**Hand-over after the customer visit: small posable toy robot with touch light and sound**

The customer sells desk toys through gift shops. They want a pocket robot figure for children from three years that a child poses by hand. Touching the top of its head makes its eyes flash and plays a short phrase. Until then the face is one dark panel. Volume is 200,000 a year.

What they ask for:

- **Box:** standing with its arms down, it fits a gift box 135 mm high, 80 wide and 60 deep inside.
- **Weight:** 100 to 160 g. Their buyers put lighter figures back on the shelf.
- **Poses:** the head turns round without end. The arms swing a full circle and lift sideways to level. Elbows bend 50°, legs swing 40° forward and back, and knees bend 40°. Every joint stays where the child leaves it and doesn't spring back.
- **Standing:** it stands unaided on a 10° slope, facing any way.
- **Supply:** 4.5 V from LR44 button cells (1.5 V, 11.6 mm across, 5.4 high), which their shops stock. Parents change them. A child must not reach them without a tool, and the cover's fastenings must not get lost.
- **Storage:** it ships with cells aboard and must work at once after a year in a warehouse.
- **Safety:** EN 71-1 and IEC 62115. They also want nothing to come off at a 70 N pull, and no break in a fall of 850 mm onto a hard floor.
- **Looks:** white, blue and black, with room on the chest for each shop's own lettering, at least 7 mm square.

We would build it in our toy works, which moulds plastics, casts metal, paints, prints and assembles. Around us are the usual suppliers of pressings, springs, turned parts, rubber, textiles, wire goods, fasteners, magnets, small motors and electronics.

The designer's answer:

**What the toy has to withstand**

The weight of the toy hardly loads its joints; the child does. An arm of about 4 g held level, with its centre 25 mm out, needs 0.004 × 9.81 × 25 = 1 mN m at the shoulder. A leg with a heavy foot, about 32 g at 40 mm, needs 13 mN m at the hip. The hard cases are the 70 N pull, the fall, and a child who keeps pushing once a joint is at its stop. So I size the joints for abuse and get the holding torque from friction.

**A head that turns without end**

The electronics could sit in the torso, but then the touch and eye wires would cross a neck that never stops turning. I put cells, board, speaker and touch foil all in the head, so no wire crosses any joint.

Three LR44 in series give 4.5 V. Laid side by side they need 3 × 11.6 = 34.8 mm, and the head is 30 mm wide inside. As one stack they take 16.2 mm, or 20.4 with spring and contacts, so the stack lies across the back of the head.

Old cells have up to about 27 ohm inside. At 1.3 V a cell and 20 mA the rail keeps 3.9 − 0.3 (diode) − 0.54 = 3.1 V, and the voice chip needs 2.0 V. An 8 ohm speaker would leave most of the voltage in the cells. I take a 100 ohm speaker, 18 mm across, which is the largest that passes between the lower head screws.

The board sleeps at under 10 µA. Over a year that is still up to 88 mAh, most of what an LR44 holds, so a polyester pull strip parts the stack from its contact until the toy is sold.

The cell door has two M2 screws in brass inserts, because parents will open it repeatedly. A clip in a groove on each screw keeps it in the door.

**Weight in the feet**

In ABS throughout, the figure would be too light. Feet and torso come to about 83 g in zinc; in ABS, at 1.05 against 6.6 g/cm³, they would weigh 13 g and the toy would fall well below 100 g. So feet and torso are zinc die castings, with nominal walls of 0.75 and 0.8 mm.

The heavy feet also keep the centre of mass down, at about 50 mm by my estimate. For draft each sole rises 0.9° from its seam, so each foot bears along its middle. Those two lines are 31 mm apart, and the figure tips sideways at atan(15.5 / 50) = 17°. The heel reaches 19 mm behind the ankle, so fore and aft is no worse.

**Joints that stay put**

Snap-in balls would be quick to fit, but their grip depends on one moulded size and fades with wear. Rubber in the joint would spring back. I split forearms, thighs and shins along their length and let screws draw the halves onto the joint. Balls and round pegs are 0.08 mm larger than their seats. Forearm and thigh halves, and the shin halves below the knee, stand 0.2 mm apart at the seam, so the screws bear on the joint and can be tightened later.

- **Neck:** a hollow acetal post, 7 mm across, clamped by the torso and gripped by the head halves.
- **Shoulder:** a glass-filled nylon peg of 5 mm, slotted so that it springs, turns in the torso on an axis that rises 20° outward. The upper arm spreads on the peg's tongue, about a 1.5 mm coiled spring pin. The arm hangs 20° out and spreads another 80°.
- **Elbow and wrist:** a 6 mm ball on a 4.2 mm stem, and a headed peg on the soft PVC hand. One screw closes the forearm on both.
- **Hip:** a 6.6 mm zinc ball on a 5 mm stem, gripped by acetal thigh halves.
- **Knee:** a lug on the shin with two trunnions, pressed between the thigh's cheeks.
- **Ankle:** a 6 mm ball cast on the outer foot half, gripped by the shin.

I estimate the slip torques as follows, all to be tested at first shots:

| Joint | Slips at, mN m | Needs, mN m |
|---|---|---|
| Neck | 15–40 | none when upright |
| Shoulder swing | about 70 | 1 |
| Shoulder spread | 15–40 | 1 |
| Elbow | 25–60 | under 1 |
| Wrist | 15–50 | under 1 |
| Hip | 35–80 | 13 |
| Knee | 50–90 | under 13 |
| Ankle | 50–100 | about 4 |

The ankle figure is for the 10° slope: 0.1 kg × 9.81 × 50 mm × sin 10° = 8.5 mN m, shared by two ankles.

Inside the torso the hip studs end in flat tails that lap on the lower torso screw. Cast parts scatter, and a hard stop on the tails could hold the seam open and free the neck and shoulders. So each torso half has a small rib that crushes on its tail until the seam shuts.

**Moulds, castings and paint**

At 200,000 a year every shaped plastic piece is moulded and every zinc piece die cast. Skins have 1.5° of draft from their seams. Head, forearms and shins are ABS. The window is smoked PC, dark until light shines through it. Thighs and neck post are acetal, which slides well on ABS and zinc. Blue pieces and the white torso are painted with the joint seats masked, since 25 µm of paint would upset a 0.08 mm fit. The chest plate is separate, so each shop's lettering can be printed before it is fitted.

Bought parts are the cells, speaker, plugs and sockets, door screws with clips and inserts, two spring pins and 20 thread-forming screws. The four in the thighs are 1.7 mm, the rest 2 mm. Suppliers make the board, contacts, cell spring, foil and pull strip to our drawings.

**Five wires and the order of assembly**

Two leads run from the contacts, two from the speaker and one from the foil, to three plugs on the back of the board. The supply leads pass through a fork on the cell bay. The speaker leads are looped, and the leads have slack so that the plugs go in while the head lies open.

Arms and legs are built first. Neck post, arms and legs are laid in the torso front, and the torso rear, its screw, the back panel and the panel screw close it. The chest plate follows. The face half goes against the neck post, then the ear caps and plugs, then the back of the head with four screws. Strip, cells and door come last. For service, the limbs and head open with a screwdriver; the ear caps are cemented to the front half.

**Check against the brief**

- **Box:** met, 120 high, 68 wide, 51 deep; the width is to be checked again once the shoulders are moved out.
- **Weight:** met by estimate at 122 g, or about 140 g if I add up the pieces one by one; to be weighed on first castings.
- **Head turning:** met, no stop and no wire.
- **Arms:** sideways to 100° from straight down, met. The full circle is missed: the arm turns right round only when spread 70° or more, and there it points within 20° of the swing axis, so the hand runs in a small ring. Before release the swing axis must be laid level, with 90° of spread to keep the sideways lift, and the shoulders set far enough out for the arms to pass ear caps and legs. This widens the figure, for which the box leaves 12 mm; the full turn is then to be tested.
- **Elbows 60°, legs 45° each way, knees 45°:** met, but toward the ends of some ranges the arm must first be lifted clear of the leg.
- **Poses stay:** to be tested; the estimates leave room.
- **10° slope:** 17° worked from estimated masses; to be tested.
- **4.5 V, tool-only access, captive screws:** met by construction; the test house must confirm the standards.
- **A year in store:** the strip stops the drain; to be tested with stored cells.
- **70 N pull:** missed in the leg when the foot is pulled sideways: the knee gives way at about 30 N and the hip's socket below 54 N. Missed in the arm too, when the hand is pulled on past the spread stop: 35 mm out, 70 N puts 70 × 35 / 5.9 = 415 MPa on the peg's tongue of 2.6 by 3.7 mm, about twice what glass-filled nylon bears. The tongue must be thickened when the shoulders are changed. The rest is to be tested. The elbow is one place to watch: its slot leaves lips of about 3 mm² on the ball, or 23 MPa. The soft PVC wrist peg is another, at 70 / 15.9 = 4.4 MPa.
- **850 mm fall:** to be tested.
- **Touch, light and sound:** to be tested on first boards.
- **Looks:** met, white, blue and black, with 8.2 mm square for lettering inside the chest's panel line.

Some weak spots stay open. Neck and shoulder swing have no take-up, so their seats must be tuned at first shots and wear stays; if samples work loose when turned repeatedly, these seats need a seam that screws can close further, as in the limbs. A hip stem has a section modulus of 12.3 mm³ and yields at about 220 MPa, so a push of 12.3 × 220 / 50 = 54 N sideways at the sole begins to bend it once the joint is at its stop, and the socket's lip gives way sooner. The knee gives way first: 42 mm above the sole, the shin is levered over the kneecap's edge, 4.7 mm out, and only two ABS trunnions of 2.6 mm hold it. At about 25 MPa in shear they bear 2 × 5.3 × 25 = 265 N, which is 265 × 4.7 / 42 = 30 N at the sole. These two I can't accept: before release hip and knee must be made strong enough for 70 N sideways at the foot, and sample legs pulled to prove it. The model has none of these changes yet, nor those to the shoulders: it still has the swing axis rising 20° outward, the shoulders close in, and the hip and knee described here. The window goes in from behind, so only its cement resists a thumb pushing inward; before release the light baffle must get feet that bear on the board behind it.

design.py (build123d, millimetres) builds the pieces and their assembly, and ends with product, the parts list, where each made piece names the folder of its shop programs. Its other words: bodies: what moves as one, the first standing still; joins: how the copies of a body hold; joints: a tree, each at 0 in the pose drawn; holds_by: the pair that keeps a setting, or hand, or load; loose: taken away before the rest moves; flexible: thin and springy; stops: copies that meet at the end of a range; springs: their two ends; cables: drawn only; order: each copy with the way it comes from, and how far; show: about six seconds of the product at work; yearly: how many are made in a year; spec: the ratings, loads, sizes and flows of such a product; drives: what moves each axis; tools: tool points with their payload. Part 1 of 3:

FILE: design.py
import functools
import math
from typing import NamedTuple

from build123d import *


class Form(NamedTuple):
    """A rounded half body that rises from its parting plane, where u runs across and v up."""
    box: tuple  # u0, u1, v0, v1 at the parting
    corners: tuple  # fullness at top right, top left, bottom left, bottom right: 2 is an ellipse, 6 nearly square
    depth: float = 0
    full: tuple = (4, 4, 4, 4)  # fullness along the depth, on the sides u0, u1, v0, v1
    tip: tuple = None  # u, v of the crown
    widest: tuple = None  # u, v at which the outline is highest and widest
    waist: float = 0  # share by which it narrows toward its lower end
    step: tuple = None  # from, to, drop: its upper side steps down between two depths


FRONT, REAR, SIDE = Plane.XZ, Plane(origin=(0, 0, 0), x_dir=(-1, 0, 0), z_dir=(0, 1, 0)), Plane.YZ
SIDES = LEFT, RIGHT = 1, -1
SKIN_DRAFT, DRAFT, PIN_DRAFT, ZINC_DRAFT = 1.5, 1, 0.7, 2
GAP, PLAY = 0.1, 0.2  # on each side of covers and journals; across pegs, spigots and bores
LINE_W, LINE_DEEP = 0.4, 0.2  # panel lines

# Screws and pins
SCREW_D, SMALL_SCREW_D = 2, 1.7
SCREW_HEADS = {SCREW_D: (3.8, 1.66), SMALL_SCREW_D: (3.2, 1.41)}  # across, high
PILOT_D, ZINC_PILOT_D, CLEAR_D, WELL_D, BOSS_D, WELL_BOSS_D = 1.6, 1.8, 2.3, 4.2, 4, 6.2
SMALL_PILOT_D, SMALL_CLEAR_D, SMALL_WELL_D = 1.35, 2, 3.5
SPIGOT_D, SPIGOT_H = 3.1, 0.7  # on screw bosses, locates the other half
PIN_OVERSIZE, LEAD_IN = 0.18, 0.3

# Friction joints: each ball, peg and lug is GRIP larger than the split seat that screws draw shut on it; the seats are tuned at first shots.
# Forearm, thigh and shin leave their seams TAKE_UP open, so that the screws bear on the joints and take up scatter and wear
GRIP, TAKE_UP = 0.08, 0.2
SEAT_FLARE, SEAT_RING = 18, 20  # degrees from the seam, and from a socket's pole, over which a seat stands clear

# Head, about the ears' axis
HEAD_Z, HEAD_WALL = 96, 1.5
BAND_FRONT = Form((-15.9, 15.9, -19.3, 23.4), (4, 4, 3.4, 3.4), 22.2, (4.8, 4.8, 4.4, 3), tip=(0, 0), widest=(0, 3))
BAND_REAR = BAND_FRONT._replace(depth=26.3, full=(4, 4, 2.5, 3.1), tip=(0, 4))
CHEEK_FRONT = Form((-19.5, 19.5, -20.3, 19.2), (4.4, 4.4, 2.9, 2.9), 18.4, (6, 6, 4, 3.4), tip=(0, 0), widest=(0, 3))
CHEEK_REAR = CHEEK_FRONT._replace(depth=22.6, full=(6, 6, 2.6, 4), tip=(0, 2))
HEAD_ROOM = (-15, 15, -18.5, 21.9)
HEAD_ROOM_CORNERS = (3.5, 3.5, 3.2, 3.2)
CREST_W, CREST_H, CREST_FRONT, CREST_REAR, CREST_R = 10.8, 0.6, 13.8, 22, 2.2
LIP_W, LIP_H = 0.7, 0.8
UPPER_SCREWS, LOWER_SCREWS = [(9.8, 18.4), (-9.8, 18.4)], [(12.5, -7.2), (-12.5, -7.2)]
HEAD_SCREWS = UPPER_SCREWS + LOWER_SCREWS
HEAD_SEAT, HEAD_SCREW_L, HEAD_RAMP = 3.5, 8, 6.5
WINDOW_W, WINDOW_H, WINDOW_R, WINDOW_Z, WINDOW_PROUD = 20.2, 27, 4, 0.4, 0.2
WINDOW_SEAT, WINDOW_WALL, WINDOW_FLANGE = 15.8, 1.2, 1
SMILE_W, SMILE_SAG, SMILE_Z, SMILE_LINE = 7, 1.3, -5.6, 1
EYE_X, EYE_Z, EYE_W, EYE_H = 4, 4.5, 4.4, 7.5
BAFFLE_FACE, BAFFLE_WALL = 17.4, 1.1
BOARD_W, BOARD_H, BOARD_T, BOARD_Y = 20, 25, 1, 11.5
BOARD_HOLE_X, BOARD_HOLE_UP, BOARD_HOLE_D, BOARD_EAR, BOARD_SCREW_L = 12.6, 3, 2.2, 5.6, 5
WIRE_D, FORK_Z, FORK_GAP, FORK_D, FORK_H = 0.8, 8, 1.5, 1.6, 2.6  # a fork on the cell bay holds the two supply leads
SOCKETS = {"Cell": (3, -5, -10.2), "Speaker": (2, 5.6, -10.2), "Foil": (2, 7, 9.4)}  # ways, and the middle of the pins on the board
PLUG_PITCH, PLUG_END, PLUG_W, PLUG_OFFSET, SOCKET_H, SOCKET_WALL, MATED_H = 1.25, 1.5, 3.2, 0.45, 4.2, 0.45, 5.7  # Molex PicoBlade 53047 and 51021
PLUG_GRIP = 0.02  # on each side of the plug's nose
FOIL_W, FOIL_R, FOIL_T, FOIL_AT, FOIL_TILT = 8, 1, 0.1, (-8.5, 20.4), 14
SPEAKER_D, SPEAKER_H, SPEAKER_Y, SPEAKER_Z = 18, 3.4, 7.3, -8  # the largest that passes between the lower screws
SPEAKER_OHMS = 100  # high, to suit button cells
DUCT_BORE, DUCT_WALL, SPEAKER_POSTS, SPEAKER_POST_D, SPEAKER_POST_H = 16.4, 1, (45, 135, 270), 2.6, 1.2
VENTS, VENT_PITCH, VENT_W, VENT_H, VENT_Z = 3, 2.8, 1.2, 3, -13

# Cell bay: three LR44 (IEC 60086, 11.6 x 5.4) in a pocket 12 wide
CELL_D, CELL_H, CELLS, CELL_Y, CELL_Z = 11.6, 5.4, 3, 16, 4
BAY_W, BAY_WALL, STACK_X = 12, 1.2, -9.8
CONTACT_T, CONTACT_W, CONTACT_R, CONTACT_TOP, CONTACT_LEG = 0.2, 6, 0.4, 19.2, 6.4
CONTACT_EYE, CONTACT_EYE_D, CONTACT_PINCH, CONTACT_FREE = 1.5, 1.5, 0.04, 3  # each leg is bent 3 degrees past where it sits
DIMPLE_D, DIMPLE_H, TAIL_W, TAIL_L = 1.6, 0.4, 3, 8.6  # the dimple reaches the cell; the solder tail stands free inside the head
SPRING_WIRE, SPRING_D, SPRING_COILS, SPRING_FREE, SPRING_L = 0.4, 5.5, 2.5, 8, 3.3  # 3.7 N on the longest stack, 2.7 N on the shortest
KEEPER_GAP = 0.25  # under the ribs of the door
STRIP_T, STRIP_W, STRIP_FROM, STRIP_TO, STRIP_SLIT, SCOOP_FLOOR = 0.1, 7, 11.5, 26.6, 1, 21
BAY_X0, BAY_X1 = STACK_X - STRIP_T - DIMPLE_H - CONTACT_T, STACK_X + CELLS * CELL_H + SPRING_L + CONTACT_T
BAY_FLOOR = CELL_Y - CELL_D / 2
DOOR_W, DOOR_Z0, DOOR_Z1, DOOR_R, DOOR_SEAT, DOOR_WALL = 27.4, -3.6, 13.6, 2.5, 17.6, 1.1
DOOR_SCREWS, DOOR_LUG_D, DOOR_SCREW_SEAT, DOOR_SCREW_L = [(0, CELL_Z + 10), (0, CELL_Z - 10)], 6.4, 21.1, 8
DOOR_SCREW_HEAD, GROOVE_D, GROOVE_W, DOOR_SHANK_L, DOOR_FLOOR = (4, 1.6), 1.5, 0.44, 4.1, 1  # captive M2 screws, each with a clip in a groove above its thread
CLIP_D, CLIP_T, CLIP_MOUTH, CLIP_ROOM_D, CLIP_SINK = 4, 0.4, 1.3, 4.4, 0.7  # DIN 6799 1.5
INSERT_D, INSERT_L, INSERT_TOP, INSERT_BOSS_D = 3, 4, 16, 6  # M2 brass inserts, set from inside against a shoulder

# Ear cap, from its seat in the cheek
EAR_SEAT, EAR_WALL, EAR_TONGUE, EAR_TONGUE_T = 15.7, 1.2, (-15.8, 19.2, -1.8, 5), 0.9
EAR_OUTLINE = [(0, 13.2, 40), (-13.8, 12.4, 5.5), (-14.8, 0, 50), (-13.4, -12.4, 5.5), (0, -13.1, 40), (17.4, -11.8, 8), (18.5, -0.5, 30), (17.4, 11.2, 8)]
EAR_PLATE = Form((-16.6, 21.6, -15, 17), (3.6, 4.4, 4.4, 3.6), 3.9, (2.6, 2.6, 1.7, 2.6), tip=(0, 2), widest=(0, 1))
EAR_MOUND = Form((-13, 17, -11, 11.2), (3, 2.3, 2.3, 3), 6.8, (2.1, 2.4, 2.3, 2.4), tip=(1, 0), widest=(1, 0))
EAR_OPENING = (-11.5, 15.2)
EAR_BOSS_D, EAR_BOSS_TOP_D, EAR_BOSS_H, EAR_DISH_D, EAR_DISH_DEEP, EAR_BAR_W = 12.4, 9.6, 8.5, 7.2, 0.5, 2
EAR_STUD_D, EAR_STUD_Z, EAR_STUD_H = 6, 13, 3.4
EAR_TAB, EAR_TAB_H, EAR_TAB_LEAN = (-5.2, 10, -14, -9.6), 2.8, 20
EAR_RIBS, EAR_RIB_PITCH, EAR_RIB_Y, EAR_RIB_L = 6, 1.1, -7.9, 2.2
EAR_PANEL, EAR_ARROW = (6.8, 14.6, -4.6, 4.6), (9.4, 2.1)

# Neck post, about the gap under the head
NECK_Z, NECK_D, NECK_BORE, NECK_FLANGE_D, NECK_FLANGE_T, NECK_UP, NECK_DOWN = 75.4, 7, 4.6, 10.4, 1.3, 2.7, 2.6
NECK_FOOT_D, NECK_FOOT_TOP, NECK_FLATS, NECK_FLATS_L, NECK_PAD_W = 8.4, 0.2, 7.4, 1.7, 12.6

# Torso
TORSO_Z, ZINC_WALL, ZINC_FILLET, ZINC_BOSS_D, ZINC_WELL_BOSS_D = 62, 0.8, 0.4, 3.6, 5.8
TORSO = Form((-13.8, 13.8, -17.8, 13.2), (3.1, 3.1, 3.8, 3.8), 14.8, (2.9, 2.9, 2.9, 2.8), tip=(0, 0), widest=(0, 4), waist=0.54)
KNOB_R, KNOB_IN, SHOULDER_WALL = 7.6, 5.5, 3
SPINE_W, SPINE_H, SPINE_DENT = 6.2, 0.25, (3.8, 1.4, 6.8)
BUMP_AT, BUMP_R = (7.3, 11.7, -5.3), 2.3
TORSO_SCREWS = {"upper": (-5.7, 11, 16), "lower": (-14.2, 5, 12)}  # z, seat, length
CHEST = Form((-11.8, 11.8, -16.4, 5.6), (4.6, 4.6, 2.7, 2.7), 17.2, (3.9, 3.9, 2.9, 5), tip=(0, -3), widest=(0, -3.5))
CHEST_OUTLINE = [(7.6, 3.8), (8.2, -2.6), (9.8, -5.6), (5.8, -13.2)]
CHEST_SQUARE, CHEST_SQUARE_Z, CHEST_PEG_D, CHEST_PEGS, CHEST_PEG_END = 8.6, -5, 2.2, (-5.7, 0.5), 10.8
PANEL_FACE = Form((-13.6, 13.6, -18.8, 13), (3.1, 3.1, 3.8, 3.8), 16.3, (2.9, 2.9, 2.9, 2.8), tip=(0, 0), widest=(0, 4), waist=0.4)
PANEL_OUTLINE = [(6, 5), (6.5, -3), (5.7, -5.6), (6.4, -8.6), (4.6, -11.6)]
PANEL_FRAME, PANEL_RIBS, PANEL_ARROW_Z, PANEL_LINE_Z = (-3.2, 3.2, -10.6, 0.7), (-2.7, -1.9, -1.1), 2.3, -7.6
PANEL_NICK = (2.2, 0.9)
PANEL_BOSS_D, PANEL_FLOOR, PANEL_PEG_Z = 6.2, 1.2, 2

# Shoulder, about the middle of the barrel; x runs out along the swing axis
SHOULDER_X, SHOULDER_Z, SHOULDER_TILT = 19.5, 71, 20
BARREL_R, BARREL_W, BARREL_EDGE = 6.2, 5.8, 2.1
BARREL_BOSS_D, BARREL_BOSS_X, BARREL_DISH_D, BARREL_DISH_X = 7.4, 4.2, 5.2, 3.2
COLLAR_R, COLLAR_FACE, COLLAR_BACK, FACE_CONE = 5.5, 3.25, 5.8, 0.15
PEG_D, PEG_HEAD_D, PEG_HEAD_T, PEG_SLOT, PEG_LAND = 5, 7.2, 1.3, 1.4, 1.6  # the slot makes two springs of the peg
SPREAD, SPREAD_Z, TONGUE_T, EYE_R, TONGUE_FLARE = 80, 3.3, 2.6, 1.7, 0.15
SHOULDER_PIN_D, SHOULDER_PIN_L, SHOULDER_PIN_END = 1.5, 8, 3.6
ARM_ROOT_D, ARM_ROOT_L, ARM_STEM_D, ARM_BALL_D, UPPER_ARM_L = 5.6, 6.9, 4.2, 6, 11.9
BALL_CORE_D, BALL_CORE_DEEP = 2.2, 1.4  # the elbow and hip balls are cored from both sides
BARREL_SEAM_W, BARREL_SEAM_DEEP = 0.3, 0.1

# Forearm, about the elbow ball
FOREARM_L, ELBOW_BEND, ELBOW_TILT = 14.6, 60, 5
SLEEVE = Form((-5.1, 5.1, -11.4, 3.3), (2.9, 2.9, 4, 4), 4.85, widest=(0, -2.4))
CUFF_OUT = Form((-6.8, 6.8, -FOREARM_L, -1.6), (5, 5, 5.5, 5.5), 6.6, (4.5, 4.5, 5.5, 4), tip=(0, -10.4), step=(1.8, 4.4, 4.2))
CUFF_IN = CUFF_OUT._replace(depth=5.4)
FOREARM_SQUARE, FOREARM_DASH = (-2.6, 2.6, -5, -0.4), (4.6, -12.2)
FOREARM_POCKET, FOREARM_WALL = (-5, 5, -12.2, -7.4), 1.6
FOREARM_SCREW, FOREARM_SEAT, FOREARM_SCREW_L = (0, -7.6), 1.7, 6
FOREARM_PEGS, FOREARM_PEG_D, FOREARM_PEG_L = [(4.6, -4.8), (-4.6, -4.8)], 1.5, 1.6
WRIST_D, WRIST_HEAD_D, WRIST_HEAD_T, WRIST_L = 4.5, 6.4, 1.2, 2.55

# Hand, from the wrist; x toward its back
PALM = [(-3.5, -0.15), (3.1, -0.15), (4.1, -3.4), (3.7, -8.4), (0, -8.4), (-0.4, -5), (-3.5, -3.8)]
FINGER = [(3.3, -5.2), (3.1, -10, 1.6), (-3, -11, 5), (-7.6, -9.2), (-6.7, -6.9), (-2.8, -8.1, 3), (0.5, -7.6), (0.5, -5.2)]
THUMB = [(0.6, -0.9), (-3.3, -1.2), (-6.4, -4.2), (-4.5, -6), (-2.4, -4.2), (0.6, -3.7)]
HAND_W, FINGERS, THUMB_Y, THUMB_W = 9.6, 4, -4, 3
FINGER_GROOVE = 0.2  # shallow enough to strip from the mould
HAND_BOSS, KNUCKLE_BOSS = (4, -3.4, 4.6), (2.6, 1.4, -8.2, 5.1)
KNUCKLE_DISH_D, PALM_DISH, DISH_DEEP = 1.4, (2.2, 0.6, -3), 0.3

# Leg, about the knee
HIP_X, SPLAY, THIGH_L, SHIN_L, ANKLE_Z = 13.8, 3.5, 7.6, 19.6, 22.9
HIP_Z = ANKLE_Z + (THIGH_L + SHIN_L) * math.cos(math.radians(SPLAY))
HIP_BALL_D, HIP_STEM_D, ANKLE_BALL_D, ANKLE_STEM_D = 6.6, 5, 6, 4.4
HIP_NECK, HIP_NECK_L, HIP_BOSS_D = 5.45, 2, 7.2
HIP_TAIL_T, HIP_LAP, HIP_WEB_T = 1.6, 2.6, 1.2  # the studs' flat tails lap on the lower torso screw
CRUSH_RIB_H, CRUSH_RIB_TIP = 0.25, 0.1  # one in each torso half grips the tails
HIP_PITCH, HIP_OUT, HIP_TWIST, KNEE_BEND, ANKLE_TILT = 45, 20, 8, 45, 10
THIGH_DOME = Form((-5.6, 5.6, -1, 13), (2.05, 2.05, 3, 3), 4.6, (2.8, 2.8, 3, 2), tip=(0, 5.4), widest=(0, THIGH_L))
THIGH_DOME_IN = THIGH_DOME._replace(full=(2.8, 2.8, 3, 1.5))  # falls away from the torso
THIGH_WEB = [(-7, -1.6), (7, -1.6), (8.6, 4), (5.4, 6.4), (-5, 6.6), (-8, 3.2)]
THIGH_WEB_T, KNEECAP, KNEECAP_T, HAM, HAM_T = 3.5, (-9.8, -4.6, -1.9, 3.9), 4.7, (4.8, 10.6, -1.9, 4.7), 4.2
HIP_CAP_D, HIP_CAP_T, KNEE_CAP_D, KNEE_CAP_T, CAP_RIM, CAP_DEEP = 6.6, 5, 5.8, 5.3, 0.8, 0.5
KNEECAP_DENT, KNEECAP_RIBS, HAM_BOSS_D, HAM_BOSS_H = (2.9, 2.1, -0.9, 2.3, 0.6), 5, 4.6, 0.6
HIP_CAP_DROP, HIP_CAP_BAR, HAM_RING_D, HAM_PAD_D, HAM_PAD_H, THIGH_HEEL, THIGH_HEEL_T = 0.4, 1.2, 3.2, 5, 0.6, (4, 7.2, 5, 8), 2.4
THIGH_SCREWS, THIGH_SEAT, THIGH_SCREW_L = [(-7, 1.2), (7.6, 1.6)], 2.8, 6  # they draw the halves onto both hip ball and knee lug
LUG_R, LUG_T, LUG_PLAY, TRUNNION_D, TRUNNION_L = 2.5, 1.8, 0.2, 2.6, 1.8
SHIN_WALL = 1.2
SHIN = Form((-13.8, 15.8, -23, -4.3), (3.6, 4.2, 4.4, 2.9), 10.4, (4.8, 3.7, 6.5, 2.9), tip=(0, -17), widest=(-2, -13))
SHIN_CREST = Form((-9.6, 10.4, -13, -2), (2.1, 2.6, 3, 3), 6.4, (5, 5, 5, 5), widest=(-2, -8))  # wide enough to leave a full wall beside the knee pocket
CREST_END_Z, CREST_END_R = -2.9, 2  # that wall's end under the knee is rounded
SHIN_GUARD = Form((-15, -5, -14.6, -2.8), (3, 5, 4, 4), 6.1, (5, 4, 4, 5), tip=(-10, -7), widest=(-11, -6))
SHIN_PANEL, SHIN_PANEL_H = [(-10, -8.4, 2.5), (1, -7.8, 20), (11, -10, 3), (11, -15, 2), (6, -21, 2), (-10, -21, 2.5)], 0.35
SHIN_PAD = Form((-7, 4.6, -21.8, -15.2), (3.2, 3.2, 3.6, 3.6), 11.3, (9, 9, 9, 9))
SHIN_RING, SHIN_SLOT = (11, -14, 3.2, 10), (-19, 10.4, 1.3, 12.2)
SHIN_LINE, SHIN_TICK = [(9.6, -14.4), (5.6, -14.6), (4, -16.6)], [(-9.2, -9.4), (-10.6, -8)]
SHIN_CALF = Form((8, 16.6, -17, -6.4), (5, 3, 3, 4), 4.6, (4, 5, 4, 5), tip=(11, -11), widest=(12, -11))
SHIN_SCREW, SHIN_SEAT, SHIN_SCREW_L, SHIN_PEGS, SHIN_PEG_D, SHIN_PEG_L = (0, -13.4), 3.4, 8, [(-9.4, -16), (11.6, -11.4)], 1.8, 2
ANKLE_BOSS_D, ANKLE_CORE_D, SHIN_HEEL_Z = 8, 2.4, -7  # above the heel line the halves meet

# Foot, from the floor under the ankle
FOOT = Form((-23.6, 19, -13, 17.5), (3.2, 2.75, 3, 3), 13.2, (3, 2.9, 3, 3), tip=(1, 2), widest=(1, 2.3))
FOOT_COLLAR = Form((-12.6, 13.4, 8, 18.4), (5.5, 4.8, 3, 3), 6.8, (3.4, 3.4, 4, 7), widest=(0, 14))
SOLE_DRAFT, TOE_H, TOE_CAP, TOE_BAND, TOE_DASH = 0.9, 0.3, (6.4, 7.6, 3), (7.6, 6.8, 1.8), (4.5, 0.5)
FOOT_PANEL, FOOT_DASH = [(-11.2, -2), (-9.6, 12.6, 5.5), (8.6, 12.6, 5.5), (9.8, -2)], (9.4, 8.6)
FOOT_WALL, FOOT_LINE_DEEP, HEEL_H, HEEL_PAD = 0.75, 0.14, 0.7, (5.6, 7.4, 1.8)
HEEL_LINE, FOOT_TICK = [(11.8, 20), (11.4, 9), (10.8, 7.4), (9.3, 7)], (-13.6, 2.4, 1.8)
FOOT_SCREWS, FOOT_SEAT, FOOT_SCREW_L = [(-15.4, 5.6), (14, 5.4)], 4, 8
ANKLE_ROOT_D, ANKLE_ROOT_Z = 5.6, 15.8  # the ankle ball is cast on the outer half

# Pose: shoulder forward, elbow bend, wrist turn, elbow tilt
ARM_POSE = {LEFT: (10, 15, 10, 2), RIGHT: (10, 18, 20, -3)}


def tan(degrees):
    return math.tan(math.radians(degrees))


def inset(box, by):
    return box[0] + by, box[1] - by, box[2] + by, box[3] - by


def outline(form, box, plane=Plane.XY, height=0):
    """The form's outline, fitted into box at a height over plane."""
    u0, u1, v0, v1 = form.box
    um, vm = form.widest or ((u0 + u1) / 2, (v0 + v1) / 2)
    points = []
    for k in range(28):
        turn = (k + 0.5) / 28 * 2 * math.pi
        turn += 0.07 * math.sin(4 * turn)  # closer together at the corners
        c, s, n = math.cos(turn), math.sin(turn), form.corners[k // 7]
        c, s = (w * (abs(c) ** n + abs(s) ** n) ** (-1 / n) for w in (c, s))
        u = um + c * (u1 - um if c > 0 else um - u0) * (1 - form.waist * max(-s, 0) ** 1.7)
        v = vm + s * (v1 - vm if s > 0 else vm - v0)
        points.append(plane.from_local_coords((box[0] + (u - u0) / (u1 - u0) * (box[1] - box[0]), box[2] + (v - v0) / (v1 - v0) * (box[3] - box[2]), height)))
    ring = points * 3
    way = lambda k: ((ring[k + 1] - ring[k - 1]) * 8 - (ring[k + 2] - ring[k - 2])) / 12
    return Wire([Edge.make_spline(ring[k:k + 15], [way(k), way(k + 14)], parameters=list(range(15)), scale=False) for k in (7, 21)])


@functools.cache
def skin(form, plane, wall=0.0):
    """The form as one loft, with draft from the parting on. With wall: the room inside it, which reaches past the parting; a negative wall grows it."""
    box, depth = inset(form.box, wall), form.depth - wall
    tip = form.tip or ((box[0] + box[1]) / 2, (box[2] + box[3]) / 2)
    mean, count, rows = sum(form.full) / 4, 20 if form.step else 12, []
    for k in range(-(wall > 0), count):
        turn = math.radians(80) * k / (count - 1)
        rise = math.sin(turn) * (math.cos(turn) ** mean + abs(math.sin(turn)) ** mean) ** (-1 / mean)
        sides = list(box)
        if form.step:
            t = min(max((rise * depth - form.step[0]) / (form.step[1] - form.step[0]), 0), 1)
            sides[3] -= form.step[2] * t * t * (3 - 2 * t)
        sides = inset(sides, tan(SKIN_DRAFT) * rise * depth)
        sides = [tip[i // 2] + (side - tip[i // 2]) * (1 - max(rise, 0) ** n) ** (1 / n) for i, (side, n) in enumerate(zip(sides, form.full))]
        rows.append(outline(form, sides, plane, rise * depth))
    return Solid.make_loft(rows)


def posts(plane, spots, d, start, end, taper=0.0):
    """Round bosses, pegs or holes square to plane: d across at start, widening by the angle taper toward end."""
    way = plane.z_dir * math.copysign(1, end - start)
    places = [Plane(plane.from_local_coords((u, v, start)), z_dir=way) for u, v in spots]
    length = abs(end - start)
    return [Solid.make_cone(d / 2, d / 2 + tan(taper) * length, length, at) if taper else Solid.make_cylinder(d / 2, length, at) for at in places]


def mouths(plane, spots, d, at, way):
    """Lead-ins for holes that run from the height at toward way."""
    return posts(plane, spots, d + 2 * LEAD_IN, at, at + way * (LEAD_IN + 0.1), -45)


def pilots(plane, spots, mouth, floor, d=PILOT_D):
    """Cored holes for thread-forming screws, with a lead-in."""
    return posts(plane, spots, d - 0.05, floor, mouth, PIN_DRAFT) + mouths(plane, spots, d, mouth, math.copysign(1, floor - mouth))


def zinc_pilots(plane, spots, floor):
    """Cored through the spigots, for thread-forming screws."""
    return posts(plane, spots, ZINC_PILOT_D, -SPIGOT_H, floor, -0.8)


def wells(plane, spots, seat, top, bottom=0, taper=PIN_DRAFT, d=WELL_D, clear=CLEAR_D):
    """Counterbored clearance holes, cored from both ends."""
    return posts(plane, spots, d, seat, top, taper) + posts(plane, spots, clear, seat, bottom, DRAFT)


def ramp(plane, spot, way, start, slope=1.0):
    """Opens the side of a screw well where its wall would run out to a feather edge"""
    out, r = plane.from_local_coords(way).normalized(), WELL_D / 2 - 0.15
    across = Plane(plane.from_local_coords(spot), plane.z_dir.cross(out), out)
    return extrude(across * rounded(both_sides([(r, start), (r + 0.3, start + 20)]), r - 0.1), 7, dir=out + plane.z_dir * slope, mode=Mode.PRIVATE)


def pegs(spots, d, length):
    """Locating pegs with a lead-in, standing out of a side half's parting face."""
    return [chamfer_tip(peg) for peg in posts(SIDE, spots, d, 0.5, -length)]


def peg_holes(spots, d, length):
    return posts(SIDE, spots, d + PLAY, 0, length + 0.3) + mouths(SIDE, spots, d + PLAY, TAKE_UP, 1)


def chamfer_tip(peg, end=0):
    return peg.chamfer(LEAD_IN, None, [peg.edges().filter_by(GeomType.CIRCLE).sort_by(Axis.X)[end]])


def oblong(box, radius=0):
    with BuildSketch() as shape:
        with Locations(((box[0] + box[1]) / 2, (box[2] + box[3]) / 2)):
            RectangleRounded(box[1] - box[0], box[3] - box[2], radius) if radius else Rectangle(box[1] - box[0], box[3] - box[2])
    return shape.sketch


def rounded(points, radius=0, grow=0.0):
    """A polygon of (u, v) or (u, v, its own corner radius) points."""
    with BuildSketch() as shape:
        area = sum(a[0] * b[1] - a[1] * b[0] for a, b in zip(points, points[1:] + points[:1]))
        Polygon(*(p[:2] for p in (points if area > 0 else points[::-1])), align=None)
        for u, v, r in ((*p, radius)[:3] for p in points):
            if r:
                fillet(shape.vertices().sort_by_distance((u, v, 0))[0], r)
        if grow:
            offset(amount=grow, kind=Kind.INTERSECTION)
    return shape.sketch


def both_sides(points):
    return points + [(-u, *rest) for u, *rest in points[::-1]]


def stroke(points, width=LINE_W):
    """A line of some width through points."""
    ways = [(Vector(b) - Vector(a)).normalized() for a, b in zip(points, points[1:])]
    across = [Vector(-(a + b).Y, (a + b).X) * (width / 2 / (1 + a.dot(b))) for a, b in zip(ways[:1] + ways, ways + ways[-1:])]
    return rounded([(p[0] + w.X, p[1] + w.Y) for p, w in zip(points, across)] + [(p[0] - w.X, p[1] - w.Y) for p, w in zip(points, across)][::-1])


def frame(box, radius):
    """A panel line round box."""
    return oblong(inset(box, -LINE_W / 2), radius + LINE_W / 2) - oblong(inset(box, LINE_W / 2), radius - LINE_W / 2)


def prism(sketch, plane, start, end, taper=0.0):
    """sketch, drawn square to plane from start to end, narrowing by the angle taper."""
    base, way = plane.offset(start), plane.z_dir * math.copysign(1, end - start)
    with BuildPart() as bar:
        extrude(base * sketch, abs(end - start), dir=way)
        if taper:
            draft(bar.faces() - bar.faces().filter_by(Plane(base.origin, z_dir=way)), Plane(base.origin, z_dir=way), taper)
    return bar.part


def engraving(sketch, form, plane, deep=LINE_DEEP):
    """What panel lines take out of a form's skin."""
    return prism(sketch, plane, 1, form.depth + 2) - skin(form, plane, deep)


def turned(profile, axis=Axis.X):
    """The body of revolution of a profile of (along, radius) points."""
    with BuildPart() as body:
        revolve((Plane.XZ * rounded(profile if axis == Axis.X else [(r, a) for a, r in profile])), axis)
    return body.part


def saddle(d):
    """Section of a split seat that grips a journal of d. Its mouths flare toward the seam, which lies along u"""
    r, flare = (d - GRIP) / 2, math.radians(SEAT_FLARE)
    u, v, mouth = r * math.cos(flare), r * math.sin(flare), r / math.cos(flare)
    with BuildSketch() as shape:
        with BuildLine():
            for s in (1, -1):
                Polyline((s * u, -s * v), (s * mouth, 0), (s * u, s * v))
                ThreePointArc((s * u, s * v), (0, s * r), (-s * u, s * v))
        make_face()
    return shape.sketch


def ball_socket(ball):
    """Two cups about x that grip a ball, each on a ring between its flared mouth and its pole"""
    pole = ball / 2 * math.sin(math.radians(SEAT_RING))
    with BuildSketch() as profile:
        add(saddle(ball), rotation=90)
        Rectangle(ball, 2 * pole)
        split(bisect_by=Plane.XZ)
    with BuildPart() as socket:
        revolve(profile.sketch, Axis.X)
    return socket.part


def ball_cores(plane, ball, at=(0, 0)):
    return [core for s in (1, -1) for core in posts(plane, [at], BALL_CORE_D, s * ball / 2, s * (ball / 2 - BALL_CORE_DEEP), -5)]


def open_seam(below=30):
    """What an inner half stands back from the seam."""
    return prism(oblong((-30, 30, -30, below)), SIDE, -1, TAKE_UP)


def handed(part, side):
    return part if side == LEFT else part.mirror(Plane.YZ)


# ---------------------------------------------------------------- head

def head_forms(plane):
    band, cheek = (BAND_FRONT, CHEEK_FRONT) if plane == FRONT else (BAND_REAR, CHEEK_REAR)
    return band, cheek, band._replace(box=inset(HEAD_ROOM, -HEAD_WALL), corners=HEAD_ROOM_CORNERS)


def window_outline(grow=0.0):
    return oblong(inset((-WINDOW_W / 2, WINDOW_W / 2, WINDOW_Z - WINDOW_H / 2, WINDOW_Z + WINDOW_H / 2), -grow), WINDOW_R + grow)


def smile():
    with BuildSketch() as shape:
        SlotArc(Edge.make_three_point_arc((-SMILE_W / 2, SMILE_Z), (0, SMILE_Z - SMILE_SAG), (SMILE_W / 2, SMILE_Z)), SMILE_LINE)
    return shape.sketch


def door_outline(grow=0.0):
    with BuildSketch() as shape:
        add(oblong(inset((-DOOR_W / 2, DOOR_W / 2, DOOR_Z0, DOOR_Z1), -grow), DOOR_R + grow))
        with Locations((0, CELL_Z)):
            SlotCenterToCenter(math.dist(*DOOR_SCREWS), DOOR_LUG_D + 2 * grow, rotation=90)
    return shape.sketch


def bay_outline(grow=0.0):
    """As seen from behind."""
    return oblong(inset((-BAY_X1, -BAY_X0, CELL_Z - BAY_W / 2, CELL_Z + BAY_W / 2), -grow), 1 + grow)


def ear_tab(grow=0.0):
    y0, y1, z0, z1 = inset(EAR_TAB, -grow)
    return rounded([(y0, z1), (y0, z0 - y0 * tan(SKIN_DRAFT)), (0, z0), (y1, z0 + y1 * tan(SKIN_DRAFT)), (y1, z1)], 1.2 + grow)


def ear_outline(grow=0.0):
    return rounded(EAR_OUTLINE, grow=grow)


@functools.cache
def ear_seats():
    """Recesses for the ear caps, with a groove at each end for their tongues"""
    reach, out = EAR_TONGUE[1] + 0.5, EAR_SEAT + 8
    rise = reach * tan(PIN_DRAFT)
    ledge = EAR_SEAT - rise
    with BuildPart() as seat:
        add(prism(ear_outline(GAP), SIDE, ledge, out))
        add(prism(oblong(inset(EAR_TONGUE, -GAP), 0.8 + GAP), SIDE, ledge, EAR_SEAT + EAR_TONGUE_T + GAP))
        add(posts(SIDE, [(0, EAR_STUD_Z)], EAR_STUD_D + 2 * GAP, ledge, out))
        add(prism(ear_tab(GAP), SIDE, ledge, out))
        add(prism(rounded([(ledge + rise, -reach), (ledge + 0.01, 0), (ledge + rise, reach), (ledge - 1, reach), (ledge - 1, -reach)]), Plane.XY, -20, 20), mode=Mode.SUBTRACT)
    return [seat.part, seat.part.mirror(Plane.YZ)]


def ear_openings():
    """The side walls are open behind the ear caps"""
    opening = prism(ear_outline(-0.5) & oblong((*EAR_OPENING, -20, 20)), SIDE, EAR_SEAT - 6, EAR_SEAT + 0.5)
    return [opening, opening.mirror(Plane.YZ)]


def neck_seat():
    """The head's halves grip the neck post under its flange"""
    z, flange = NECK_Z - HEAD_Z + NECK_UP, NECK_FLANGE_D / 2 + 0.3
    with BuildPart() as seat:
        add(turned([(z - GAP, 0), (z - GAP, NECK_D / 2 + PLAY), (z, flange), (z + 3, flange + 0.2), (z + 3, 0)], Axis.Z))
        add(prism(saddle(NECK_D), Plane.XY, z - NECK_UP - 0.3, z))
    return seat.part


def neck_pad(plane):
    """Thickens the floor round the neck post"""
    z = NECK_Z - HEAD_Z + NECK_UP + GAP
    return prism(oblong((-NECK_PAD_W / 2, NECK_PAD_W / 2, z - 2, z)), plane, -2, 16, -DRAFT)


def lip_outline(play):
    """The stepped lip of the seam, over the crown and either side of the neck"""
    room = head_forms(FRONT)[2]
    with BuildSketch() as shape:
        add(Face(outline(room, inset(HEAD_ROOM, -LIP_W - play))))
        add(oblong((-20, 20, EAR_TAB[2] - 0.6 + play, EAR_STUD_Z + EAR_STUD_D / 2 + 0.8 - play)), mode=Mode.SUBTRACT)
        add(oblong((-NECK_FLANGE_D / 2 - 1.5 + play, NECK_FLANGE_D / 2 + 1.5 - play, -22, 0)), mode=Mode.SUBTRACT)
    return shape.sketch


def screw_bosses(plane, d, start):
    """The upper two are joined fully to their corners; the lower two stand beside the window"""
    bosses = posts(plane, LOWER_SCREWS, d, start, 26, PIN_DRAFT)
    for x, z in UPPER_SCREWS:
        with BuildSketch() as shape:
            SlotCenterPoint(Vector(x, z) + Vector(math.copysign(1.5, x), 2), (x, z), d + 2 * tan(DRAFT) * 26)
        bosses.append(prism(shape.sketch, plane, 26 + start, start, DRAFT))
    return bosses


def head_shell(plane):
    band, cheek, _ = head_forms(plane)
    length = CREST_FRONT if plane == FRONT else CREST_REAR
    plan = rounded(both_sides([(CREST_W / 2 + 4 * tan(DRAFT), -4), (CREST_W / 2 - length * tan(DRAFT), length)]), CREST_R)
    with BuildPart() as shell:
        add(skin(band, plane, -CREST_H))
        add(prism(plan if plane == REAR else plan.mirror(Plane.XZ), Plane.XY, 10, 30), mode=Mode.INTERSECT)
        add(skin(band, plane))
        add(skin(cheek, plane))
    return shell.part


def window_opening():
    return prism(window_outline(GAP + 3 * tan(DRAFT)), FRONT, WINDOW_SEAT - 3, BAND_FRONT.depth + 2, DRAFT)


FOIL_PLACE = Pos(0, *FOIL_AT) * Rot(FOIL_TILT, 0, 0)
BOARD_SCREWS = [(s * BOARD_HOLE_X, WINDOW_Z + BOARD_HOLE_UP) for s in (1, -1)]


def make_head_front():
    with BuildPart() as room:
        add([skin(head_forms(FRONT)[2], FRONT, HEAD_WALL), *ear_openings()])
        add([*screw_bosses(FRONT, BOSS_D, -LIP_H), neck_pad(FRONT)], mode=Mode.SUBTRACT)
        add(prism(window_outline(WINDOW_WALL + 0.3), FRONT, BAND_FRONT.depth, WINDOW_SEAT, DRAFT), mode=Mode.SUBTRACT)  # window seat
        add(posts(FRONT, BOARD_SCREWS, BOSS_D, BOARD_Y, BAND_FRONT.depth, PIN_DRAFT), mode=Mode.SUBTRACT)
        add(FOIL_PLACE * prism(rounded(both_sides([(FOIL_W / 2 + 0.6, FOIL_W / 2 + 0.6), (FOIL_W / 2 + 1, -FOIL_W)])), Plane.XY, 0, 4), mode=Mode.SUBTRACT)  # flat for the foil
    with BuildPart() as front:
        add(head_shell(FRONT))
        add(prism(lip_outline(0), FRONT, 0, -LIP_H))
        add(room.part, mode=Mode.SUBTRACT)
        add([window_opening(), neck_seat(), *ear_seats()], mode=Mode.SUBTRACT)
        add(pilots(FRONT, HEAD_SCREWS, -LIP_H, HEAD_SCREW_L - HEAD_SEAT + 0.6) + pilots(FRONT, BOARD_SCREWS, BOARD_Y, BOARD_Y + BOARD_SCREW_L - BOARD_T + 0.6), mode=Mode.SUBTRACT)
    return front.part


def speaker_duct():
    """Seats the speaker between three posts, and leads its front to the vents"""
    spots = [tuple(Vector(0, SPEAKER_Z) + Vector(SPEAKER_D / 2 + SPEAKER_POST_D / 4).rotate(Axis.Z, angle))[:2] for angle in SPEAKER_POSTS]
    with BuildPart() as duct:
        add(posts(REAR, [(0, SPEAKER_Z)], DUCT_BORE + 2 * DUCT_WALL + 0.4, SPEAKER_Y, BAND_REAR.depth, PIN_DRAFT))
        for web in ((-LOWER_SCREWS[0][0], LOWER_SCREWS[0][0], SPEAKER_Z - 1.6, SPEAKER_Z + 2.6), (-4.5, 4.5, HEAD_ROOM[2] - 1, SPEAKER_Z)):  # to the screw bosses and the floor
            add(prism(oblong(web), REAR, SPEAKER_Y, BAND_REAR.depth, -PIN_DRAFT))
        add(posts(REAR, spots, SPEAKER_POST_D, SPEAKER_Y - SPEAKER_POST_H, BAND_REAR.depth, DRAFT))
        add(posts(REAR, [(0, SPEAKER_Z)], SPEAKER_D + PLAY, 0, SPEAKER_Y) + posts(REAR, [(0, SPEAKER_Z)], DUCT_BORE + 0.4, SPEAKER_Y, BAND_REAR.depth, -PIN_DRAFT), mode=Mode.SUBTRACT)
    return duct.part


def make_head_rear():
    insert_end, under_bay = INSERT_TOP - INSERT_L, BAY_FLOOR - BAY_WALL
    with BuildPart() as room:
        add([skin(head_forms(REAR)[2], REAR, HEAD_WALL), *ear_openings()])
        add([*screw_bosses(REAR, WELL_BOSS_D, -2), neck_pad(REAR)], mode=Mode.SUBTRACT)
        add(prism(door_outline(BAY_WALL + 0.9), REAR, BAND_REAR.depth, DOOR_SEAT - BAY_WALL, DRAFT), mode=Mode.SUBTRACT)
        add(prism(oblong((-4.5, 4.5, DOOR_Z1, HEAD_ROOM[3] + 1)), REAR, BAND_REAR.depth, DOOR_SEAT - BAY_WALL, DRAFT), mode=Mode.SUBTRACT)
        add(prism(bay_outline(BAY_WALL), REAR, DOOR_SEAT, under_bay, PIN_DRAFT), mode=Mode.SUBTRACT)
        add(prism(oblong(inset((0, 0, DOOR_SCREWS[1][1], DOOR_SCREWS[0][1]), -INSERT_BOSS_D / 2), 2.8), REAR, DOOR_SEAT, insert_end - LEAD_IN, DRAFT), mode=Mode.SUBTRACT)
        add(posts(REAR, [(s * (FORK_GAP + FORK_D) / 2, FORK_Z) for s in SIDES], FORK_D, BAY_FLOOR, under_bay - FORK_H, -DRAFT), mode=Mode.SUBTRACT)
        add(speaker_duct(), mode=Mode.SUBTRACT)
    with BuildPart() as rear:
        add(head_shell(REAR))
        add(room.part, mode=Mode.SUBTRACT)
        add(prism(lip_outline(GAP), REAR, -1, LIP_H), mode=Mode.SUBTRACT)
        add([neck_seat(), *ear_seats()], mode=Mode.SUBTRACT)
        add(wells(REAR, HEAD_SCREWS, HEAD_SEAT, BAND_REAR.depth) + crown_ramps(), mode=Mode.SUBTRACT)
        add(prism(door_outline(GAP + 9 * tan(DRAFT)), REAR, DOOR_SEAT + 9, DOOR_SEAT, DRAFT), mode=Mode.SUBTRACT)
        add([contact_blade(x) for x in (BAY_X0 - BAY_WALL / 2, BAY_X1 + BAY_WALL / 2)])
        add(contact_windows(), mode=Mode.SUBTRACT)
        add(prism(bay_outline(), REAR, DOOR_SEAT, BAY_FLOOR, PIN_DRAFT), mode=Mode.SUBTRACT)
        add(posts(REAR, DOOR_SCREWS, INSERT_D - GRIP, INSERT_TOP, insert_end - LEAD_IN, PIN_DRAFT) + mouths(REAR, DOOR_SCREWS, INSERT_D, insert_end - LEAD_IN, 1), mode=Mode.SUBTRACT)
        add(wells(REAR, DOOR_SCREWS, DOOR_SEAT - CLIP_SINK, DOOR_SEAT, INSERT_TOP, d=CLIP_ROOM_D), mode=Mode.SUBTRACT)
        with BuildSketch(REAR.offset(15)):
            with Locations((0, VENT_Z)), GridLocations(VENT_PITCH, 0, VENTS, 1):
                SlotOverall(VENT_H, VENT_W, rotation=90)
        extrude(amount=BAND_REAR.depth, taper=-DRAFT, mode=Mode.SUBTRACT)
    return rear.part


def crown_ramps():
    return [ramp(REAR, (x, z), (0.7 * x, z), HEAD_RAMP) for x, z in UPPER_SCREWS]


def contact_blade(x):
    """A contact clips over it; its chamfers spread the contact's legs"""
    half, top = BAY_WALL / 2, CONTACT_TOP - 0.05
    profile = rounded(both_sides([(half, DOOR_SEAT - 0.5), (half, top - CONTACT_R), (half - CONTACT_R, top)]))
    return prism(Pos(x, 0) * profile, Plane.XY, CELL_Z - CONTACT_W / 2 - 0.5, CELL_Z + CONTACT_W / 2 + 0.5)


def contact_windows():
    """The contacts' outer legs reach through them into the head"""
    return [prism(oblong((-x1, -x0, CELL_Z - CONTACT_W / 2 - 0.2, CELL_Z + CONTACT_W / 2 + 0.2)), REAR, DOOR_SEAT - BAY_WALL, DOOR_SEAT + 0.01)
            for x0, x1 in ((BAY_X0 - BAY_WALL - 1, BAY_X0 - BAY_WALL), (BAY_X1 + BAY_WALL, BAY_X1 + BAY_WALL + 1))]


def strip_scoop():
    """Lays the end of the pull strip open to a fingernail."""
    half = (STRIP_W + STRIP_SLIT) / 2 + 0.3
    return prism(oblong((-STACK_X - STRIP_SLIT / 2 - 0.3, DOOR_W, CELL_Z - half, CELL_Z + half), 0.8), REAR, SCOOP_FLOOR, BAND_REAR.depth, -DRAFT)


def make_cell_door():
    over_cells, over_contacts = CELL_Y + CELL_D / 2 + KEEPER_GAP, CONTACT_TOP + CONTACT_T + KEEPER_GAP
    half = STRIP_W / 2 + 2
    with BuildPart() as room:
        add(skin(BAND_REAR, REAR, HEAD_WALL))
        add(prism(oblong(inset((-DOOR_W / 2, DOOR_W / 2, DOOR_Z0, DOOR_Z1), DOOR_WALL), DOOR_R - DOOR_WALL), REAR, DOOR_SEAT - 1, BAND_REAR.depth, DRAFT), mode=Mode.INTERSECT)
        add(posts(REAR, DOOR_SCREWS, DOOR_LUG_D - 0.2, DOOR_SEAT - 1, BAND_REAR.depth, PIN_DRAFT), mode=Mode.SUBTRACT)
        for box, under in (((-STACK_X - CELLS * CELL_H, -BAY_X0, CELL_Z - 0.5, CELL_Z + 0.5), over_cells),  # ribs keep the cells and contacts down
                           ((-DOOR_W / 2, -BAY_X1, CELL_Z - 0.5, CELL_Z + 0.5), over_contacts),
                           ((-STACK_X - 2, DOOR_W / 2, CELL_Z - half, CELL_Z + half), over_cells),
                           ((0.1 - BAY_X0, DOOR_W / 2, CELL_Z - half + 0.1, CELL_Z + half - 0.1), over_contacts)):
            add(prism(oblong(box), REAR, under, BAND_REAR.depth, -DRAFT), mode=Mode.SUBTRACT)
    with BuildPart() as door:
        add(prism(door_outline(), REAR, DOOR_SEAT, BAND_REAR.depth + 1, DRAFT))
        add(skin(BAND_REAR, REAR), mode=Mode.INTERSECT)
        add([room.part, strip_scoop()], mode=Mode.SUBTRACT)
        add(wells(REAR, DOOR_SCREWS, DOOR_SCREW_SEAT, BAND_REAR.depth, DOOR_SEAT), mode=Mode.SUBTRACT)
        add(posts(REAR, DOOR_SCREWS, CLIP_ROOM_D - 0.1, DOOR_SCREW_SEAT - DOOR_FLOOR, DOOR_SEAT, DRAFT), mode=Mode.SUBTRACT)  # the clips rise in these as the screws back out
        with BuildSketch(REAR.offset(DOOR_SEAT)):
            with Locations((-STACK_X + STRIP_T / 2, CELL_Z)):
                SlotOverall(STRIP_W + STRIP_SLIT, STRIP_SLIT, rotation=90)
        extrude(amount=10, mode=Mode.SUBTRACT)
    return door.part


def make_face_window():
    back = WINDOW_SEAT - WINDOW_FLANGE
    with BuildPart() as room:
        add(prism(window_outline(-WINDOW_WALL), FRONT, back, BAND_FRONT.depth, DRAFT))
        add(skin(BAND_FRONT, FRONT, WINDOW_WALL), mode=Mode.INTERSECT)
    with BuildPart() as window:
        add(prism(window_outline(), FRONT, WINDOW_SEAT, BAND_FRONT.depth + 1, DRAFT))
        add(skin(BAND_FRONT, FRONT, -WINDOW_PROUD), mode=Mode.INTERSECT)
        add([prism(window_outline(), FRONT, back, WINDOW_SEAT), prism(oblong(inset((-WINDOW_W / 2 + 3, WINDOW_W / 2 - 3, WINDOW_Z - WINDOW_H / 2, WINDOW_Z + WINDOW_H / 2), -WINDOW_FLANGE), 2), FRONT, back, WINDOW_SEAT)])
        add(room.part, mode=Mode.SUBTRACT)
        add(engraving(smile(), BAND_FRONT, FRONT, 0), mode=Mode.SUBTRACT)
    return window.part


def make_light_baffle():
    """Masks the LEDs to two eyes"""
    seat = WINDOW_SEAT - WINDOW_FLANGE
    with BuildPart() as baffle:
        add(prism(window_outline(), FRONT, seat - BAFFLE_WALL, seat))
        add(prism(window_outline(-WINDOW_WALL - GAP), FRONT, seat, BAFFLE_FACE, 2 * DRAFT))
        chamfer(baffle.faces().sort_by(Axis.Y)[0].edges(), LEAD_IN)
        add(prism(window_outline(-WINDOW_WALL - GAP - BAFFLE_WALL), FRONT, seat - BAFFLE_WALL, BAFFLE_FACE - BAFFLE_WALL, 2 * DRAFT), mode=Mode.SUBTRACT)
        with BuildSketch(FRONT.offset(seat)):
            with Locations((EYE_X, EYE_Z), (-EYE_X, EYE_Z)):
                SlotOverall(EYE_H, EYE_W, rotation=90)
        extrude(amount=BAFFLE_FACE, mode=Mode.SUBTRACT)
    return baffle.part


def board_outline():
    with BuildSketch() as shape:
        RectangleRounded(BOARD_W, BOARD_H, 2.5)
        with Locations((0, BOARD_HOLE_UP)):
            SlotCenterToCenter(2 * BOARD_HOLE_X, BOARD_EAR)
        fillet([v for v in shape.vertices() if abs(abs(v.X) - BOARD_W / 2) < 0.01 and abs(v.Y - BOARD_HOLE_UP) < BOARD_EAR], 1)
    return shape.sketch


def make_board():
    """The bare board for the voice chip, touch chip with its regulator, two LEDs and three sockets"""
    with BuildPart() as board:
        extrude(board_outline(), BOARD_T)
        with Locations(*[(s * BOARD_HOLE_X, BOARD_HOLE_UP, BOARD_T) for s in (1, -1)]):
            Hole(BOARD_HOLE_D / 2)
    return board.part


def make_touch_foil():
    with BuildPart() as foil:
        with BuildSketch():
            RectangleRounded(FOIL_W, FOIL_W, FOIL_R)
        extrude(amount=FOIL_T)
    return foil.part


def make_cell_contact():
    """Clips over a blade of the cell bay. The leg in the bay has a dimple on the cells' axis; the other ends in a solder tail"""
    gap, end, axis = BAY_WALL - CONTACT_PINCH, -CONTACT_R - CONTACT_LEG, [(CELL_Y - CONTACT_TOP, 0)]
    with BuildPart() as contact:
        with BuildSketch():
            add(oblong((-gap - CONTACT_T, CONTACT_T, end - 1, CONTACT_T), CONTACT_R + CONTACT_T))
            add(oblong((-gap, 0, end - 2, 0), CONTACT_R), mode=Mode.SUBTRACT)
            add(oblong((-3, 3, end - 3, end)), mode=Mode.SUBTRACT)
        extrude(amount=CONTACT_W / 2, both=True)
        add(prism(oblong((end - TAIL_L, end, -TAIL_W / 2, TAIL_W / 2)), SIDE, -gap, -gap - CONTACT_T))
        add(posts(SIDE, [(end - TAIL_L + CONTACT_EYE, 0)], CONTACT_EYE_D, -BAY_WALL - 1, -gap / 2), mode=Mode.SUBTRACT)
        add(posts(SIDE, axis, DIMPLE_D, CONTACT_T + DIMPLE_H, CONTACT_T, 45))
        add(posts(SIDE, axis, DIMPLE_D, DIMPLE_H, 0, 45), mode=Mode.SUBTRACT)
    return contact.part


def make_cell_spring():
    """Coil spring on the negative contact, as fitted"""
    with BuildPart() as spring:
        with BuildSketch():
            Circle(SPRING_D / 2)
            Circle(SPRING_D / 2 - SPRING_WIRE, mode=Mode.SUBTRACT)
        extrude(amount=SPRING_L)
    return spring.part

def make_pull_strip():
    with BuildPart() as strip:
        with BuildSketch():
            SlotOverall(STRIP_TO - STRIP_FROM, STRIP_W)
        extrude(amount=STRIP_T)
    return strip.part


def make_ear_cap(side):
    with BuildPart() as room:
        add(prism(ear_outline(-EAR_WALL), SIDE, -1, 1))
        add(skin(EAR_MOUND, SIDE, EAR_WALL + 0.2))
        add(posts(SIDE, [(0, 0)], EAR_DISH_D, EAR_BOSS_H - EAR_DISH_DEEP - EAR_WALL, 0, 10))
    with BuildSketch() as lines:
        add(frame(EAR_PANEL, 0.6))
        with Locations((EAR_ARROW[0], 0)):
            RegularPolygon(EAR_ARROW[1], 3, rotation=180)
            RegularPolygon(EAR_ARROW[1] - 2 * LINE_W, 3, rotation=180, mode=Mode.SUBTRACT)
        with Locations((EAR_RIB_Y, 0)), GridLocations(0, EAR_RIB_PITCH, 1, EAR_RIBS):
            Rectangle(EAR_RIB_L, 0.5)
    with BuildPart() as ear:
        add(prism(ear_outline(), SIDE, -1, EAR_PLATE.depth + 1, PIN_DRAFT))
        add(skin(EAR_PLATE, SIDE), mode=Mode.INTERSECT)
        add(skin(EAR_MOUND, SIDE))
        add(engraving(lines.sketch, EAR_MOUND, SIDE, 0.3), mode=Mode.SUBTRACT)
        add(prism(oblong(EAR_TONGUE, 0.8), SIDE, 0, EAR_TONGUE_T))
        add(turned([(0, 0), (0, EAR_BOSS_D / 2 + 0.2), (EAR_BOSS_H - 1.2, EAR_BOSS_D / 2 - 0.3), (EAR_BOSS_H, EAR_BOSS_TOP_D / 2), (EAR_BOSS_H, 0)]))
        for shape, z, height, lean in ((Pos(0, EAR_STUD_Z) * Face(Wire.make_circle(EAR_STUD_D / 2)), EAR_STUD_Z, EAR_STUD_H, -EAR_TAB_LEAN), (ear_tab(), sum(EAR_TAB[2:]) / 2, EAR_TAB_H, EAR_TAB_LEAN)):
            pad = prism(shape, SIDE, 0, 8).split(Plane((height, 0, z), z_dir=(-1, 0, tan(lean))))
            add(pad.fillet(0.5, pad.faces().sort_by(Axis.X)[-1].edges()))
        with BuildSketch(SIDE.offset(EAR_BOSS_H)):
            Circle(EAR_DISH_D / 2)
            Rectangle(EAR_DISH_D + 1, EAR_BAR_W, rotation=50, mode=Mode.SUBTRACT)
        extrude(amount=-EAR_DISH_DEEP, mode=Mode.SUBTRACT)
        add(room.part, mode=Mode.SUBTRACT)
    return handed(ear.part, side)


def make_neck_post():
    """The torso's halves clamp its two flats, whose upper ends it rests on; the head turns between its step and its upper flange"""
    r, foot, flange, bore, under = NECK_D / 2, NECK_FOOT_D / 2, NECK_FLANGE_D / 2, NECK_BORE / 2, -NECK_DOWN - GAP
    with BuildPart() as post:
        add(turned([(under - NECK_FLANGE_T, bore + 0.1), (under - NECK_FLANGE_T + FACE_CONE, flange), (under - FACE_CONE, flange), (under, foot), (NECK_FOOT_TOP, foot), (NECK_FOOT_TOP + 0.05, r),
                    (NECK_UP, r), (NECK_UP + FACE_CONE, flange), (NECK_UP + NECK_FLANGE_T - FACE_CONE, flange), (NECK_UP + NECK_FLANGE_T, bore - 0.1)], Axis.Z))
        with BuildSketch(Plane.XY.offset(under)):
            with GridLocations(0, NECK_FLATS + 1, 1, 2):
                Rectangle(NECK_FOOT_D, 1)
        extrude(amount=NECK_FLATS_L + GAP, mode=Mode.SUBTRACT)
    return post.part


# ---------------------------------------------------------------- torso

def shoulder_place(side, z=SHOULDER_Z):
    return Pos(side * SHOULDER_X, 0, z) * Rot(0, -side * SHOULDER_TILT, 0)


def outward(side):
    """Turns a piece that both sides share, so that its x points away from the body."""
    return Rot(0, 0, 90 - 90 * side)


def at_shoulders(shape):
    return [shoulder_place(s, SHOULDER_Z - TORSO_Z) * outward(s) * shape for s in (LEFT, RIGHT)]


def torso_seats():
    """Notches in the seam for neck post, shoulder pegs and hip studs"""
    seat, r, head = -COLLAR_BACK - SHOULDER_WALL, (PEG_D + PLAY) / 2, PEG_HEAD_D / 2 + 0.3
    with BuildPart() as shoulder:
        add(turned([(seat - 2.2, 0), (seat - 2.2, head), (seat - FACE_CONE, head), (seat, r), (seat, 0)]))
        add(prism(saddle(PEG_D).rotate(Axis.Z, 90), SIDE, seat, seat + PEG_LAND))
        add(turned([(seat + PEG_LAND, 0), (seat + PEG_LAND, r + 0.05), (-COLLAR_FACE, r + 0.15), (-COLLAR_FACE, 0)]))
    under, flange, flats = NECK_Z - TORSO_Z - NECK_DOWN, NECK_FLANGE_D / 2 + 0.3, (NECK_FLATS - GRIP) / 2
    with BuildPart() as neck:
        add(posts(Plane.XY, [(0, 0)], NECK_FOOT_D + PLAY, under - 1, under + 5))
        add([prism(oblong((-5, 5, *sorted((s * flats, s * 5)))), Plane.XY, 0, under + NECK_FLATS_L) for s in (1, -1)], mode=Mode.SUBTRACT)
        add(turned([(under - 2, 0), (under - 2, flange), (under - FACE_CONE, flange), (under, NECK_FOOT_D / 2 + PLAY), (under, 0)], Axis.Z))
    hip = prism(saddle(HIP_STEM_D + PLAY).rotate(Axis.Z, 90), SIDE, HIP_LAP + PLAY, HIP_X - HIP_NECK + 2)
    return [*at_shoulders(shoulder.part), neck.part, *at_hips(hip)]


def tail_seat(plane):
    """The hip studs' tails lie in two such notches. A rib on each floor crushes on them, so that the screws draw the seam shut"""
    z, screw = HIP_Z - TORSO_Z, TORSO_SCREWS["lower"][0]
    tip, foot = HIP_TAIL_T - GRIP / 2, CRUSH_RIB_TIP / 2 + CRUSH_RIB_H
    with BuildPart() as notch:
        add(prism(oblong((-HIP_LAP - 0.6, HIP_LAP + 0.6, screw - CLEAR_D / 2 - 0.4, z + HIP_STEM_D / 2 + GAP), 0.6), plane, 0, tip + CRUSH_RIB_H, ZINC_DRAFT))
        add(prism(oblong((-foot, foot, screw + CLEAR_D / 2 + GAP, z + HIP_STEM_D / 2)), plane, tip + CRUSH_RIB_H, tip, 45), mode=Mode.SUBTRACT)
    return notch.part


def at_hips(shape):
    return [Pos(0, 0, HIP_Z - TORSO_Z) * outward(s) * shape for s in (LEFT, RIGHT)]
